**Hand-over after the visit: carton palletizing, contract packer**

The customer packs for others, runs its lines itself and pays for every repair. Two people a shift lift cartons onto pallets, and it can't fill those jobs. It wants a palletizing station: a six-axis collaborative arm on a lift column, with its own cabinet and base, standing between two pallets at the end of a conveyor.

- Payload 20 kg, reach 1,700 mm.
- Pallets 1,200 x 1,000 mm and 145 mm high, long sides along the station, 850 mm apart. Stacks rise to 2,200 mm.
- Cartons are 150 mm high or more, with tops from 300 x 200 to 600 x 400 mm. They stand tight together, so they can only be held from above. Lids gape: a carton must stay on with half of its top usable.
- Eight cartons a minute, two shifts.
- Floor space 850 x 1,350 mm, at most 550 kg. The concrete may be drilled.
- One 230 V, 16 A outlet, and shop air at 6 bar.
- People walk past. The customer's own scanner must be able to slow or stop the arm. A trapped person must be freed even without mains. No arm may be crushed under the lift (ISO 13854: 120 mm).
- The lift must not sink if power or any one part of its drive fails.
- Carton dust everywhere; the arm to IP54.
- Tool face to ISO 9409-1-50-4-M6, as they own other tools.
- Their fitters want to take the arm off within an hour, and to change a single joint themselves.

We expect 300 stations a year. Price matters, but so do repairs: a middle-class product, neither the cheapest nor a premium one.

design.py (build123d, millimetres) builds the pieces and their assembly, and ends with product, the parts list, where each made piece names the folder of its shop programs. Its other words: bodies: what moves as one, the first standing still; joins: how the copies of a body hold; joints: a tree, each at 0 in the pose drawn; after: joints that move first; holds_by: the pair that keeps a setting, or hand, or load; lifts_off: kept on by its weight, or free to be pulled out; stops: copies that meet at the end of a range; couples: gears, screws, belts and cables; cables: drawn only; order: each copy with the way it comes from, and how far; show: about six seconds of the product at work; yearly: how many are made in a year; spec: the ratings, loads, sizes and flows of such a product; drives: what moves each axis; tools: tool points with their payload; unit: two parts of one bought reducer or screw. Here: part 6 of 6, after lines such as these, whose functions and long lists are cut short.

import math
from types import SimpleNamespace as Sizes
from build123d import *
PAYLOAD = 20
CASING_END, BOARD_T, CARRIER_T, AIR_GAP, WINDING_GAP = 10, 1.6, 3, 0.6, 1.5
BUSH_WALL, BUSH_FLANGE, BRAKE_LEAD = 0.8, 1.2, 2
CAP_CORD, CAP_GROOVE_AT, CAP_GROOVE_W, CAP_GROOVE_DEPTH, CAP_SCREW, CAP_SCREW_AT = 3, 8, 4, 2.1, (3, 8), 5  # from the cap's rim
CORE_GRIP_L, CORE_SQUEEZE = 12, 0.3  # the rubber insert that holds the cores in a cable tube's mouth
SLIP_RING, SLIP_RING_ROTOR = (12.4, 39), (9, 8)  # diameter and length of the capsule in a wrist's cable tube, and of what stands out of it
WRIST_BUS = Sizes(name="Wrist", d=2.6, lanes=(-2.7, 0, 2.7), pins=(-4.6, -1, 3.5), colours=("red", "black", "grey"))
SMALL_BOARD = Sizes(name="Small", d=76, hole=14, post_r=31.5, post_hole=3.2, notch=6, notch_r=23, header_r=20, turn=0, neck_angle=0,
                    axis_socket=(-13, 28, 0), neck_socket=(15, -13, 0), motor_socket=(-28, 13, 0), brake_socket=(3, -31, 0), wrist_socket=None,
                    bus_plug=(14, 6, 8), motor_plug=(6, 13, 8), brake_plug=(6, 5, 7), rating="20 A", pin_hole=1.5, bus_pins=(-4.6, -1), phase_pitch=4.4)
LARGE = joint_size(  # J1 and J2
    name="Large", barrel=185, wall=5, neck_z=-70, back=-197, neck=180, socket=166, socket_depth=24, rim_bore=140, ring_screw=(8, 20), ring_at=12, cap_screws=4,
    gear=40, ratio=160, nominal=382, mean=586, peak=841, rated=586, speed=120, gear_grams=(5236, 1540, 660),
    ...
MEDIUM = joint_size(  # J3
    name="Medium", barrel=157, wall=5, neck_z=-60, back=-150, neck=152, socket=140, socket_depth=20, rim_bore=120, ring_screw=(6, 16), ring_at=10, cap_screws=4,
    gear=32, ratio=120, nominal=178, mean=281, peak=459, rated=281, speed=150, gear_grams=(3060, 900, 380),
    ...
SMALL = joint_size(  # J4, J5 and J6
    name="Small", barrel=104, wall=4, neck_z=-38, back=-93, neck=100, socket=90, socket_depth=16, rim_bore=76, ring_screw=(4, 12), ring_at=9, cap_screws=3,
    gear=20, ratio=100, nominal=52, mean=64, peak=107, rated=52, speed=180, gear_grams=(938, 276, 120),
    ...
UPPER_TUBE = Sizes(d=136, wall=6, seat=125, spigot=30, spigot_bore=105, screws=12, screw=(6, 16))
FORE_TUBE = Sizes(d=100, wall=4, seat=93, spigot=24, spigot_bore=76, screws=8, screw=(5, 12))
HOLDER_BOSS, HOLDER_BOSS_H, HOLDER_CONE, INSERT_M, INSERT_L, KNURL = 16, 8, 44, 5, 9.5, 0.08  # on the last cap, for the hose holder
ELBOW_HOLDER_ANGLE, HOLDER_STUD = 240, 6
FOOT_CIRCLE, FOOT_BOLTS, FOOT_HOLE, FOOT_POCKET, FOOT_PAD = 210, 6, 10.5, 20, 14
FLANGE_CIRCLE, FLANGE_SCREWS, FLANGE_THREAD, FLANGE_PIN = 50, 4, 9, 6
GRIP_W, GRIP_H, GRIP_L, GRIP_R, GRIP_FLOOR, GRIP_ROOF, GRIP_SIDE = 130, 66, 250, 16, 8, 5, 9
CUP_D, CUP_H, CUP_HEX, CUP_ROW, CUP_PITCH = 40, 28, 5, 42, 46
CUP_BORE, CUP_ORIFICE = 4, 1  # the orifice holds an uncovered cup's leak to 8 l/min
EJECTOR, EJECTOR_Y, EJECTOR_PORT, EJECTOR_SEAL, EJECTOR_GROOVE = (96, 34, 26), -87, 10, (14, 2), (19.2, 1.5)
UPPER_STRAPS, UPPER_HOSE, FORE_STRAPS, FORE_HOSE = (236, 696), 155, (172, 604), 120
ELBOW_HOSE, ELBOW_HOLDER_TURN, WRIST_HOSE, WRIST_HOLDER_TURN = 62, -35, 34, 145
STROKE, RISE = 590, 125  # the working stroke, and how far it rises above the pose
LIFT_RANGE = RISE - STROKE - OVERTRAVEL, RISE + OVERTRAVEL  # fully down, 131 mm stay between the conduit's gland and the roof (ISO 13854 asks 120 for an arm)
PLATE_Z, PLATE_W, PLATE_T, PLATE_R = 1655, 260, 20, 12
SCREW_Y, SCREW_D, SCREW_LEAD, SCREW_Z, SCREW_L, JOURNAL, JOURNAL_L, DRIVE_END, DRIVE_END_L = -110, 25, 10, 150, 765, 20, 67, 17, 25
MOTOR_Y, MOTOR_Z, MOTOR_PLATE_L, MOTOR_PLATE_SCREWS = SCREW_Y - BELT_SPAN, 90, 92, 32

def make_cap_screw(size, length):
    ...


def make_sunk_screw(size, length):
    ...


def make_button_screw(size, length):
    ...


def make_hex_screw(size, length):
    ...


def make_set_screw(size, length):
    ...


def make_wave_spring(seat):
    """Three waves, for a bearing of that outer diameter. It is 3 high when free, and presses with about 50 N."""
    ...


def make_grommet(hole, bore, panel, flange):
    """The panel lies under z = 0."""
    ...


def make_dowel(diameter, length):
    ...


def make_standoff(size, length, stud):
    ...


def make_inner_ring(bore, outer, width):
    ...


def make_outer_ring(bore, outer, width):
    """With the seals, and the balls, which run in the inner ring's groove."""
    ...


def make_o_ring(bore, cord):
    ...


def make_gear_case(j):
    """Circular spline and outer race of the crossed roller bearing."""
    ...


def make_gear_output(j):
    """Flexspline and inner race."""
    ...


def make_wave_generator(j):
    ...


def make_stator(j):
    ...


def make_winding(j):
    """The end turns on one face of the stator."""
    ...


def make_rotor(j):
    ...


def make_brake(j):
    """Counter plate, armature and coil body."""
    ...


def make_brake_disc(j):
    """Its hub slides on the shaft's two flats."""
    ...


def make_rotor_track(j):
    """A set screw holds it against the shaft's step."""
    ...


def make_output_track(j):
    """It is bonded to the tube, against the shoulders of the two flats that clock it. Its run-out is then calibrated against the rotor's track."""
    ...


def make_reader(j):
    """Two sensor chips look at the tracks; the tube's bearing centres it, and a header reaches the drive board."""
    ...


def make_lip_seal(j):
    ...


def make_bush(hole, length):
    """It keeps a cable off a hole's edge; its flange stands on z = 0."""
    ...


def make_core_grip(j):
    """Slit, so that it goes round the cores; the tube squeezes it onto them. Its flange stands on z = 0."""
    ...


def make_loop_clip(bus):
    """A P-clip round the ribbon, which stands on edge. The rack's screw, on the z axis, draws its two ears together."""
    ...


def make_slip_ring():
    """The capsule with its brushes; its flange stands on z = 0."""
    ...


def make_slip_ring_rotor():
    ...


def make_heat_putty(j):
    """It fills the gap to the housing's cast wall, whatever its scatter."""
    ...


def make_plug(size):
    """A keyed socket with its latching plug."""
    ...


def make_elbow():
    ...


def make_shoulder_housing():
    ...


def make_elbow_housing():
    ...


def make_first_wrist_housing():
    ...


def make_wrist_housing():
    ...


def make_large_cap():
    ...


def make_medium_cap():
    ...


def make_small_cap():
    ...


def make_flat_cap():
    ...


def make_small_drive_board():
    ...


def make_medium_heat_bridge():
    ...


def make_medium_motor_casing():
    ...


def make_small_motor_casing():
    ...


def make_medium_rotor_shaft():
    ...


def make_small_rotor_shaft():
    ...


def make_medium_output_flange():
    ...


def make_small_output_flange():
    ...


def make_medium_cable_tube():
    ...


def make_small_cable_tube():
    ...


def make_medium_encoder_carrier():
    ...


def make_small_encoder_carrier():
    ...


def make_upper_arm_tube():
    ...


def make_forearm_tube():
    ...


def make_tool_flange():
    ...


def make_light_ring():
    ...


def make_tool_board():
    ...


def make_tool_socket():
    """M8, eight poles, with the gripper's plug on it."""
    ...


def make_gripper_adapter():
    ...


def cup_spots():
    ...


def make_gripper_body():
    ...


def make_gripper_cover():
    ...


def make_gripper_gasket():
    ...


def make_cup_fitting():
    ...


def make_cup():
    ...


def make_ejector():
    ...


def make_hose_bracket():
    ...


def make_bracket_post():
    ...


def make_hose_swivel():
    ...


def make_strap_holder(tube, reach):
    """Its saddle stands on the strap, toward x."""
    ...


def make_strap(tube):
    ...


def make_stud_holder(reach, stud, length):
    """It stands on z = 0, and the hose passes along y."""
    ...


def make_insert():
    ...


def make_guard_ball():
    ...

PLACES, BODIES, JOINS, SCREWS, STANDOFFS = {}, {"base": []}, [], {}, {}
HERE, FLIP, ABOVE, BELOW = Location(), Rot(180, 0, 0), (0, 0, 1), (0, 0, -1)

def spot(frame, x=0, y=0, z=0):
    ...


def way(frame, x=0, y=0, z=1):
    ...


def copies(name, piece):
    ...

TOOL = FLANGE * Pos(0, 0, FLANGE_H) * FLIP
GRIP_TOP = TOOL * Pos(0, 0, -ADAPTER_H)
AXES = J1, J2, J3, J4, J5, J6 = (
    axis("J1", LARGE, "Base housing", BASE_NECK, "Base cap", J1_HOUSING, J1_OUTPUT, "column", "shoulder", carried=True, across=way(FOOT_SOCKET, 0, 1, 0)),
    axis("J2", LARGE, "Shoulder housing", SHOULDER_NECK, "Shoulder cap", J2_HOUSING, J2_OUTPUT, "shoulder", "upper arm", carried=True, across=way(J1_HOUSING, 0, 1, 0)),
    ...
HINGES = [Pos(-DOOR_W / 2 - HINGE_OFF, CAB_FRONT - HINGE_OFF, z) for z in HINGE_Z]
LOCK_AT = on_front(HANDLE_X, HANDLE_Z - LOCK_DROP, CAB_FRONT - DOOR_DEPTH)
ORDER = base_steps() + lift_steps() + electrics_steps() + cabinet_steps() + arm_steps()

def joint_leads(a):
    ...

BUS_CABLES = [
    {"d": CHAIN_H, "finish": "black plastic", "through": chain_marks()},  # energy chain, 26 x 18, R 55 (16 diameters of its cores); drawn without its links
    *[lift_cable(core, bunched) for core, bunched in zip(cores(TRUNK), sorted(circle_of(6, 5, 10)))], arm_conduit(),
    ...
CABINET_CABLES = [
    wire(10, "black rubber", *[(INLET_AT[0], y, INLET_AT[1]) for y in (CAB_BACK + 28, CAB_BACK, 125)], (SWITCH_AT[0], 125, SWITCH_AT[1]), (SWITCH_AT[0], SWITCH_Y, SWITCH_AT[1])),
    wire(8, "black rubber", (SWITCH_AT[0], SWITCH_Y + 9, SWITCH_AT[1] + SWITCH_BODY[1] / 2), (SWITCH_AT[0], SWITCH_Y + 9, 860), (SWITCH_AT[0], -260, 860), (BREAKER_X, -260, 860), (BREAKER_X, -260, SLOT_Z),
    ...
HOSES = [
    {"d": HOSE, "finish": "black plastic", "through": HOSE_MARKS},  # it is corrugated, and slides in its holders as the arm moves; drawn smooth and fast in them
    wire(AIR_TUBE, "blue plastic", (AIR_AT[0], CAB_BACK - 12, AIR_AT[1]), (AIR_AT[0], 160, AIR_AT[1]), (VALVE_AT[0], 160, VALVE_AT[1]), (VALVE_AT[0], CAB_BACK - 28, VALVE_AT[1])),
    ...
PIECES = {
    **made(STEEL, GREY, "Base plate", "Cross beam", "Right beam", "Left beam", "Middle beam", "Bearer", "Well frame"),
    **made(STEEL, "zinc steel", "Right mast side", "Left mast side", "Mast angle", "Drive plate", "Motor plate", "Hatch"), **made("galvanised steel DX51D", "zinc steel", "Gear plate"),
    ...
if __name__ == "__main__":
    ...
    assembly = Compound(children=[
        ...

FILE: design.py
        *copies("Shoulder housing", make_shoulder_housing()),  # Shoulder housing
        *copies("Upper arm tube", make_upper_arm_tube()),  # Upper arm tube
        *copies("Upper arm strap", make_strap(UPPER_TUBE)),  # Upper arm strap
        *copies("Upper arm hose holder", make_strap_holder(UPPER_TUBE, UPPER_HOSE)),  # Upper arm hose holder
        *copies("Elbow housing", make_elbow_housing()),  # Elbow housing
        *copies("Medium motor casing", make_medium_motor_casing()),  # Medium motor casing
        *copies("Medium stator", make_stator(MEDIUM)),  # Medium stator
        *copies("Medium rotor shaft", make_medium_rotor_shaft()),  # Medium rotor shaft
        *copies("Medium rotor", make_rotor(MEDIUM)),  # Medium rotor
        *copies("Medium winding", make_winding(MEDIUM)),  # Medium winding
        *copies("Medium wave generator", make_wave_generator(MEDIUM)),  # Medium wave generator
        *copies("Medium gear output", make_gear_output(MEDIUM)),  # Medium gear output
        *copies("Medium cable tube", make_medium_cable_tube()),  # Medium cable tube
        *copies("Medium output flange", make_medium_output_flange()),  # Medium output flange
        *copies("Bearing 6804 inner ring", make_inner_ring(20, 32, 7)),  # Bearing 6804 inner ring
        *copies("Bearing 6804 outer ring", make_outer_ring(20, 32, 7)),  # Bearing 6804 outer ring
        *copies("Medium encoder carrier", make_medium_encoder_carrier()),  # Medium encoder carrier
        *copies("Small bus plug", make_plug(SMALL_BOARD.bus_plug)),  # Small bus plug
        *copies("Medium tube bush", make_bush(MEDIUM.tube[1], 6)),  # Medium tube bush
        *copies("Medium core grip", make_core_grip(MEDIUM)),  # Medium core grip
        *copies("Medium heat bridge", make_medium_heat_bridge()),  # Medium heat bridge
        *copies("Medium heat putty", make_heat_putty(MEDIUM)),  # Medium heat putty
        *copies("Wrist clip", make_loop_clip(WRIST_BUS)),  # Wrist clip
        *copies("Medium lead grommet", make_grommet(MEDIUM.bush, MEDIUM.bush - 2 * BUSH_WALL, CARRIER_T, BUSH_FLANGE)),  # Medium lead grommet
        *copies("Medium gear case", make_gear_case(MEDIUM)),  # Medium gear case
        *copies("Medium lip seal", make_lip_seal(MEDIUM)),  # Medium lip seal
        *copies("Medium brake", make_brake(MEDIUM)),  # Medium brake
        *copies("Medium brake disc", make_brake_disc(MEDIUM)),  # Medium brake disc
        *copies("Medium rotor track", make_rotor_track(MEDIUM)),  # Medium rotor track
        *copies("Medium output track", make_output_track(MEDIUM)),  # Medium output track
        *copies("Standoff M4x34 stud 8", make_standoff(4, 34, 8)),  # Standoff M4x34 stud 8
        *copies("Medium encoder reader", make_reader(MEDIUM)),  # Medium encoder reader
        *copies("Elbow", make_elbow()),  # Elbow
        *copies("Forearm tube", make_forearm_tube()),  # Forearm tube
        *copies("Forearm strap", make_strap(FORE_TUBE)),  # Forearm strap
        *copies("Forearm hose holder", make_strap_holder(FORE_TUBE, FORE_HOSE)),  # Forearm hose holder
        *copies("First wrist housing", make_first_wrist_housing()),  # First wrist housing
        *copies("Small motor casing", make_small_motor_casing()),  # Small motor casing
        *copies("Small stator", make_stator(SMALL)),  # Small stator
        *copies("Small rotor shaft", make_small_rotor_shaft()),  # Small rotor shaft
        *copies("Small rotor", make_rotor(SMALL)),  # Small rotor
        *copies("Small winding", make_winding(SMALL)),  # Small winding
        *copies("Small wave generator", make_wave_generator(SMALL)),  # Small wave generator
        *copies("Small gear output", make_gear_output(SMALL)),  # Small gear output
        *copies("Small cable tube", make_small_cable_tube()),  # Small cable tube
        *copies("Small output flange", make_small_output_flange()),  # Small output flange
        *copies("Bearing 6802 inner ring", make_inner_ring(15, 24, 5)),  # Bearing 6802 inner ring
        *copies("Bearing 6802 outer ring", make_outer_ring(15, 24, 5)),  # Bearing 6802 outer ring
        *copies("Small encoder carrier", make_small_encoder_carrier()),  # Small encoder carrier
        *copies("Small drive board", make_small_drive_board()),  # Small drive board
        *copies("Small motor plug", make_plug(SMALL_BOARD.motor_plug)),  # Small motor plug
        *copies("Small tube bush", make_bush(SMALL.tube[1], 6)),  # Small tube bush
        *copies("Slip ring", make_slip_ring()),  # Slip ring
        *copies("Slip ring rotor", make_slip_ring_rotor()),  # Slip ring rotor
        *copies("Slip ring grommet", make_grommet(SMALL_BOARD.hole, SLIP_RING_ROTOR[0] - CORE_SQUEEZE, BOARD_T, BUSH_FLANGE)),  # Slip ring grommet
        *copies("Small lead grommet", make_grommet(SMALL.bush, SMALL.bush - 2 * BUSH_WALL, CARRIER_T, BUSH_FLANGE)),  # Small lead grommet
        *copies("Small gear case", make_gear_case(SMALL)),  # Small gear case
        *copies("Small lip seal", make_lip_seal(SMALL)),  # Small lip seal
        *copies("Small brake", make_brake(SMALL)),  # Small brake
        *copies("Small brake disc", make_brake_disc(SMALL)),  # Small brake disc
        *copies("Small rotor track", make_rotor_track(SMALL)),  # Small rotor track
        *copies("Small output track", make_output_track(SMALL)),  # Small output track
        *copies("Standoff M3x26 stud 6", make_standoff(3, 26, 6)),  # Standoff M3x26 stud 6
        *copies("Small encoder reader", make_reader(SMALL)),  # Small encoder reader
        *copies("Standoff M3x6 stud 9", make_standoff(3, 6, 9)),  # Standoff M3x6 stud 9
        *copies("Wrist housing", make_wrist_housing()),  # Wrist housing
        *copies("Tool flange", make_tool_flange()),  # Tool flange
        *copies("Tool board", make_tool_board()),  # Tool board
        *copies("Light ring", make_light_ring()),  # Light ring
        *copies("Tool socket", make_tool_socket()),  # Tool socket
        *copies("Standoff M3x6 stud 4", make_standoff(3, 6, 4)),  # Standoff M3x6 stud 4
        *copies("Tool dowel", make_dowel(FLANGE_PIN, 12)),  # Tool dowel
        *copies("Large cap seal", make_o_ring(LARGE.groove_d, CAP_CORD)),  # Large cap seal
        *copies("Base cap", make_large_cap()),  # Base cap
        *copies("Shoulder cap", make_large_cap()),  # Shoulder cap
        *copies("Medium cap seal", make_o_ring(MEDIUM.groove_d, CAP_CORD)),  # Medium cap seal
        *copies("Elbow cap", make_medium_cap()),  # Elbow cap
        *copies("Small cap seal", make_o_ring(SMALL.groove_d, CAP_CORD)),  # Small cap seal
        *copies("Wrist cap", make_small_cap()),  # Wrist cap
        *copies("Flat cap", make_flat_cap()),  # Flat cap
        *copies("Gripper adapter", make_gripper_adapter()),  # Gripper adapter
        *copies("Gripper body", make_gripper_body()),  # Gripper body
        *copies("Gripper gasket", make_gripper_gasket()),  # Gripper gasket
        *copies("Gripper cover", make_gripper_cover()),  # Gripper cover
        *copies("Cup fitting", make_cup_fitting()),  # Cup fitting
        *copies("Suction cup", make_cup()),  # Suction cup
        *copies("Hose bracket", make_hose_bracket()),  # Hose bracket
        *copies("Hose swivel", make_hose_swivel()),  # Hose swivel
        *copies("Ejector seal", make_o_ring(*EJECTOR_SEAL)),  # Ejector seal
        *copies("Ejector", make_ejector()),  # Ejector
        *copies("Bracket post", make_bracket_post()),  # Bracket post
        *copies("Cap insert", make_insert()),  # Cap insert
        *copies("Wrist hose holder", make_stud_holder(WRIST_HOSE, INSERT_M, 8)),  # Wrist hose holder
        *copies("Elbow hose holder", make_stud_holder(ELBOW_HOSE, HOLDER_STUD, 7)),  # Elbow hose holder
        *copies("Guard ball", make_guard_ball()),  # Guard ball
        *copies("Wave spring 24", make_wave_spring(24)),  # Wave spring 24
        *copies("Wave spring 32", make_wave_spring(32)),  # Wave spring 32
        *copies("Wave spring 42", make_wave_spring(42)),  # Wave spring 42
        *copies("Wave spring 52", make_wave_spring(52)),  # Wave spring 52
        *copies("Dowel 2x6", make_dowel(2, 6)),  # Dowel 2x6
        *copies("Dowel 3x8", make_dowel(3, 8)),  # Dowel 3x8
        *copies("Dowel 3x10", make_dowel(3, 10)),  # Dowel 3x10
        *copies("Dowel 4x10", make_dowel(4, 10)),  # Dowel 4x10
        *copies("Dowel 5x12", make_dowel(5, 12)),  # Dowel 5x12
        *copies("Dowel 6x12", make_dowel(6, 12)),  # Dowel 6x12
        *copies("Dowel 6x14", make_dowel(6, 14)),  # Dowel 6x14
        *copies("Dowel 8x16", make_dowel(8, 16)),  # Dowel 8x16
        *copies("Button screw M4x8", make_button_screw(4, 8)),  # Button screw M4x8
        *copies("Button screw M4x12", make_button_screw(4, 12)),  # Button screw M4x12
        *copies("Button screw M5x8", make_button_screw(5, 8)),  # Button screw M5x8
        *copies("Button screw M6x20", make_button_screw(6, 20)),  # Button screw M6x20
        *copies("Cap screw M3x6", make_cap_screw(3, 6)),  # Cap screw M3x6
        *copies("Cap screw M3x8", make_cap_screw(3, 8)),  # Cap screw M3x8
        *copies("Cap screw M3x16", make_cap_screw(3, 16)),  # Cap screw M3x16
        *copies("Cap screw M3x22", make_cap_screw(3, 22)),  # Cap screw M3x22
        *copies("Cap screw M4x8", make_cap_screw(4, 8)),  # Cap screw M4x8
        *copies("Cap screw M4x10", make_cap_screw(4, 10)),  # Cap screw M4x10
        *copies("Cap screw M4x12", make_cap_screw(4, 12)),  # Cap screw M4x12
        *copies("Cap screw M4x30", make_cap_screw(4, 30)),  # Cap screw M4x30
        *copies("Cap screw M4x35", make_cap_screw(4, 35)),  # Cap screw M4x35
        *copies("Cap screw M5x12", make_cap_screw(5, 12)),  # Cap screw M5x12
        *copies("Cap screw M5x14", make_cap_screw(5, 14)),  # Cap screw M5x14
        *copies("Cap screw M5x16", make_cap_screw(5, 16)),  # Cap screw M5x16
        *copies("Cap screw M5x20", make_cap_screw(5, 20)),  # Cap screw M5x20
        *copies("Cap screw M5x25", make_cap_screw(5, 25)),  # Cap screw M5x25
        *copies("Cap screw M6x10", make_cap_screw(6, 10)),  # Cap screw M6x10
        *copies("Cap screw M6x16", make_cap_screw(6, 16)),  # Cap screw M6x16
        *copies("Cap screw M6x20", make_cap_screw(6, 20)),  # Cap screw M6x20
        *copies("Cap screw M6x25", make_cap_screw(6, 25)),  # Cap screw M6x25
        *copies("Cap screw M6x30", make_cap_screw(6, 30)),  # Cap screw M6x30
        *copies("Cap screw M8x30", make_cap_screw(8, 30)),  # Cap screw M8x30
        *copies("Cap screw M8x90", make_cap_screw(8, 90)),  # Cap screw M8x90
        *copies("Cap screw M10x20", make_cap_screw(10, 20)),  # Cap screw M10x20
        *copies("Cap screw M10x30", make_cap_screw(10, 30)),  # Cap screw M10x30
        *copies("Cap screw M12x25", make_cap_screw(12, 25)),  # Cap screw M12x25
        *copies("Cap screw M12x45", make_cap_screw(12, 45)),  # Cap screw M12x45
        *copies("Hex screw M6x20", make_hex_screw(6, 20)),  # Hex screw M6x20
        *copies("Set screw M3x10", make_set_screw(3, 10)),  # Set screw M3x10
        *copies("Set screw M5x5", make_set_screw(5, 5)),  # Set screw M5x5
        *copies("Set screw M5x8", make_set_screw(5, 8)),  # Set screw M5x8
        *copies("Sunk screw M3x8", make_sunk_screw(3, 8)),  # Sunk screw M3x8
        *copies("Sunk screw M4x12", make_sunk_screw(4, 12)),  # Sunk screw M4x12
        *copies("Sunk screw M5x12", make_sunk_screw(5, 12)),  # Sunk screw M5x12
        *copies("Sunk screw M6x16", make_sunk_screw(6, 16)),  # Sunk screw M6x16
        *copies("Sunk screw M8x20", make_sunk_screw(8, 20)),  # Sunk screw M8x20
    ])

# Rails and what hangs on them:
#   230 V 16 A: inlet, load-break main switch, breaker; from there the control supply, and through both contactors the arm supply and the lift drive (750 W motor, its brake and encoder).
#   48 V 62 A: arm supply, brake chopper, controller, 60 A fuse; through the energy chain, the column and its conduit to the connector in the arm's foot, then from drive board to drive board and to the tool board.
#   Up to J3 each pole has two fine-stranded FEP cores of 4 mm2 (40 A each) in one contact; from J3's 20 A fuse on it has one of 2.5 mm2 (32 A), and ten circuits of each slip ring.
#   A bridge draws from the bus only its power over 48 V, not its motor's current; the controller holds the sum under 55 A, the wrist's under 18.
# The control cable beside them has the gate line and the brake line (48 V, fused 2 A) and one data pair, which has a TVS array at every board's plug, here RS-485
#   On each drive board: a three-phase bridge on the bus for its motor (54, 39 or 11 A peak, leads of 4, 2.5 or 0.75 mm2), with a thermistor, and a shunt with its amplifier; from the brake line 24 V for the brake by pulse width;
#   from either line 12 V for the low-side gates, 5 V for the encoder reader and 3.3 V for the controller. The high-side gates, without which there is no torque, are fed by the gate line alone.
#   Earth: the supply's core goes to the back panel's stud, and from there to the earth bar; console, door, side panels, roof and gear plate each have a wire to a clamp of their own on it.
#   Air, 6 bar: regulator, bistable double valve, two tubes in the hose, ejector, non-return valve, the gripper's chamber, sixteen cups behind restrictors. With half of them uncovered, 0.4 bar is left: 400 N.
#   24 V 10 A: control supply, terminal strip; safety relay, contactor coils, fan, air valve, lamps, buttons, beacon, limit switches, pallet sensors and the line's sockets; behind the battery the controller and the tablet.
#   A block of the strip has a signal, 24 V and 0 V. The 22 signals (3 lamps, 3 buttons, beacon, 2 limit switches, 2 pallet sensors, 2 valve coils, carton sensor, 4 of the conveyor, release button, 3 of the selector),
#   the fan, the feeds and the brake line take 27 of the 32.
#   The line's sockets: a sensor that sees the carton at the pick place; the conveyor's run, ready, done and fault; an outside stop of two channels, in series with the console's;
#   a scanner or light curtain on the controller's safety inputs, which hold the arm to 250 mm/s or stop it; and Ethernet.
#   The emergency stop's two contacts open the safety relay. The controller ramps the arm down in 0.4 s and the lift in 0.2, and after 0.5 s the relay's contacts open both contactors, the gate line, the brake line,
#   the lift drive's two safe-torque-off inputs and the screw's brake. What the motors feed back stays on the bus, and reaches no gate or brake coil. The air valve stays as it is, and the ejector sucks without current.
#   Brake release, with or without mains: while its button is held, the battery feeds the brake line through a diode. The board of the joint that the selector picks shorts its motor through the low sides
#   and lifts its brake, so that the joint can be pushed and sinks only slowly; the other five stay braked.
#   The screw's brake holds the column without the belt. The lift drive opens it only to travel, and drops it if the column's weight leaves the motor. Both limit switches go to that drive.
product = {
    "name": "Carton palletizer with collaborative arm and lift column",
    "yearly": 300,
    "pieces": PIECES,
    "bodies": BODIES,
    "joins": JOINS,
    "joints": [
        {"name": "lift", "type": "slide", "on": "base", "moves": "column", "at": [0, 0, PLATE_Z], "axis": ABOVE, "range": list(LIFT_RANGE)},
        {"name": "lift screw", "type": "hinge", "on": "base", "moves": "lift screw", "at": [0, SCREW_Y, SCREW_Z], "axis": ABOVE},
        {"name": "lift motor", "type": "hinge", "on": "base", "moves": "lift motor", "at": [0, MOTOR_Y, MOTOR_Z], "axis": ABOVE},
        # the joints turn 360 each way; the controller keeps the arm off itself and the cabinet, and within what the hose allows
        # with this gripper pointing down, its hose swivel leaves J6 from -90 to 170, which takes in a carton's half turn
        *[{"name": a.name, "type": "hinge", "on": a.parent, "moves": a.child, "at": spot(a.case), "axis": way(a.case, z=-1 if a.carried else 1), "range": [-360, 360]} for a in AXES],
        *[{"name": a.rotor, "type": "hinge", "on": a.fixed, "moves": a.rotor, "at": spot(a.case), "axis": way(a.case)} for a in AXES],
        {"name": "door", "type": "hinge", "on": "base", "moves": "door", "at": spot(HINGES[0]), "axis": BELOW, "range": [0, 180], "after": {"lock": 90}, "holds_by": "hand", "lifts_off": True},
        {"name": "lock", "type": "hinge", "on": "door", "moves": "lock", "at": spot(LOCK_AT), "axis": way(LOCK_AT), "range": [0, 90], "holds_by": ["Lock barrel-1", "Door handle-1"]}],
    "stops": [{"joint": "lift", "at": LIFT_RANGE[1], "between": ["Nut block-1", "Buffer-3"]}, {"joint": "lift", "at": LIFT_RANGE[0], "between": ["Column-1", "Buffer-1"]}],
    "couples": [
        {"follows": "lift screw", "drive": "lift", "ratio": -360 / SCREW_LEAD, "between": ["Ball screw-1", "Ball nut-1"], "unit": True},
        {"follows": "lift motor", "drive": "lift screw", "between": ["Motor pulley-1", "Screw pulley-1"], "belt": "Belt-1"},
        *[{"follows": a.rotor, "drive": a.name, "ratio": -a.j.ratio, "between": a.wave + a.flex, "unit": True} for a in AXES]],
    "drives": [
        {"joint": "lift", "by": ["Servo motor-1", "Servo shaft-1"], "rated": 2700, "peak": 8000, "speed": 100, "brake": True},
        *[{"joint": a.name, "by": a.stator + a.magnets, "rated": a.j.rated, "peak": a.j.peak, "speed": a.j.speed, "brake": True} for a in AXES]],
    "tools": [{"on": "Tool flange-1", "at": spot(TOOL), "payload_kg": PAYLOAD}],
    "cables": BUS_CABLES + [lead for a in AXES for lead in joint_leads(a)] + CABINET_CABLES + HOSES,
    "order": ORDER,
    "show": [
        {"move": {"lift": -230, "J1": -45, "J2": 52, "J3": -20, "J4": -72, "J6": -85}, "seconds": 2.3},
        {"move": {"lift": -120, "J1": 40, "J2": 15, "J3": -15, "J4": -30, "J6": 0}, "seconds": 1.2},
        {"move": {"lift": 0, "J1": 135, "J2": 35, "J3": -12, "J4": -47, "J6": 95}, "seconds": 1.3},
        {"move": {"J2": 26, "J3": -8, "J4": -34, "J5": 15}, "seconds": 0.5},
        {"move": {"lift": RISE, "J1": 0, "J2": 0, "J3": 0, "J4": 0, "J5": 0, "J6": 0}, "seconds": 1.6}],
    "spec": {"grams": 420000, "volts": 230, "watts": 3500,
             "flows": [{"of": "air", "bar": 0.6, "in": spot(GRIP_TOP, *cup_spots()[0], -GRIP_H - CUP_HEX - 10), "out": spot(GRIP_TOP, 0, EJECTOR_Y, 8), "bore": CUP_ORIFICE}],  # from a cup to the ejector; it is a vacuum of 0.6 bar
             "mates": [["Tool flange-1", f"PCD {FLANGE_CIRCLE}"], ["Top plate-1", f"PCD {FOOT_CIRCLE}"]]}}
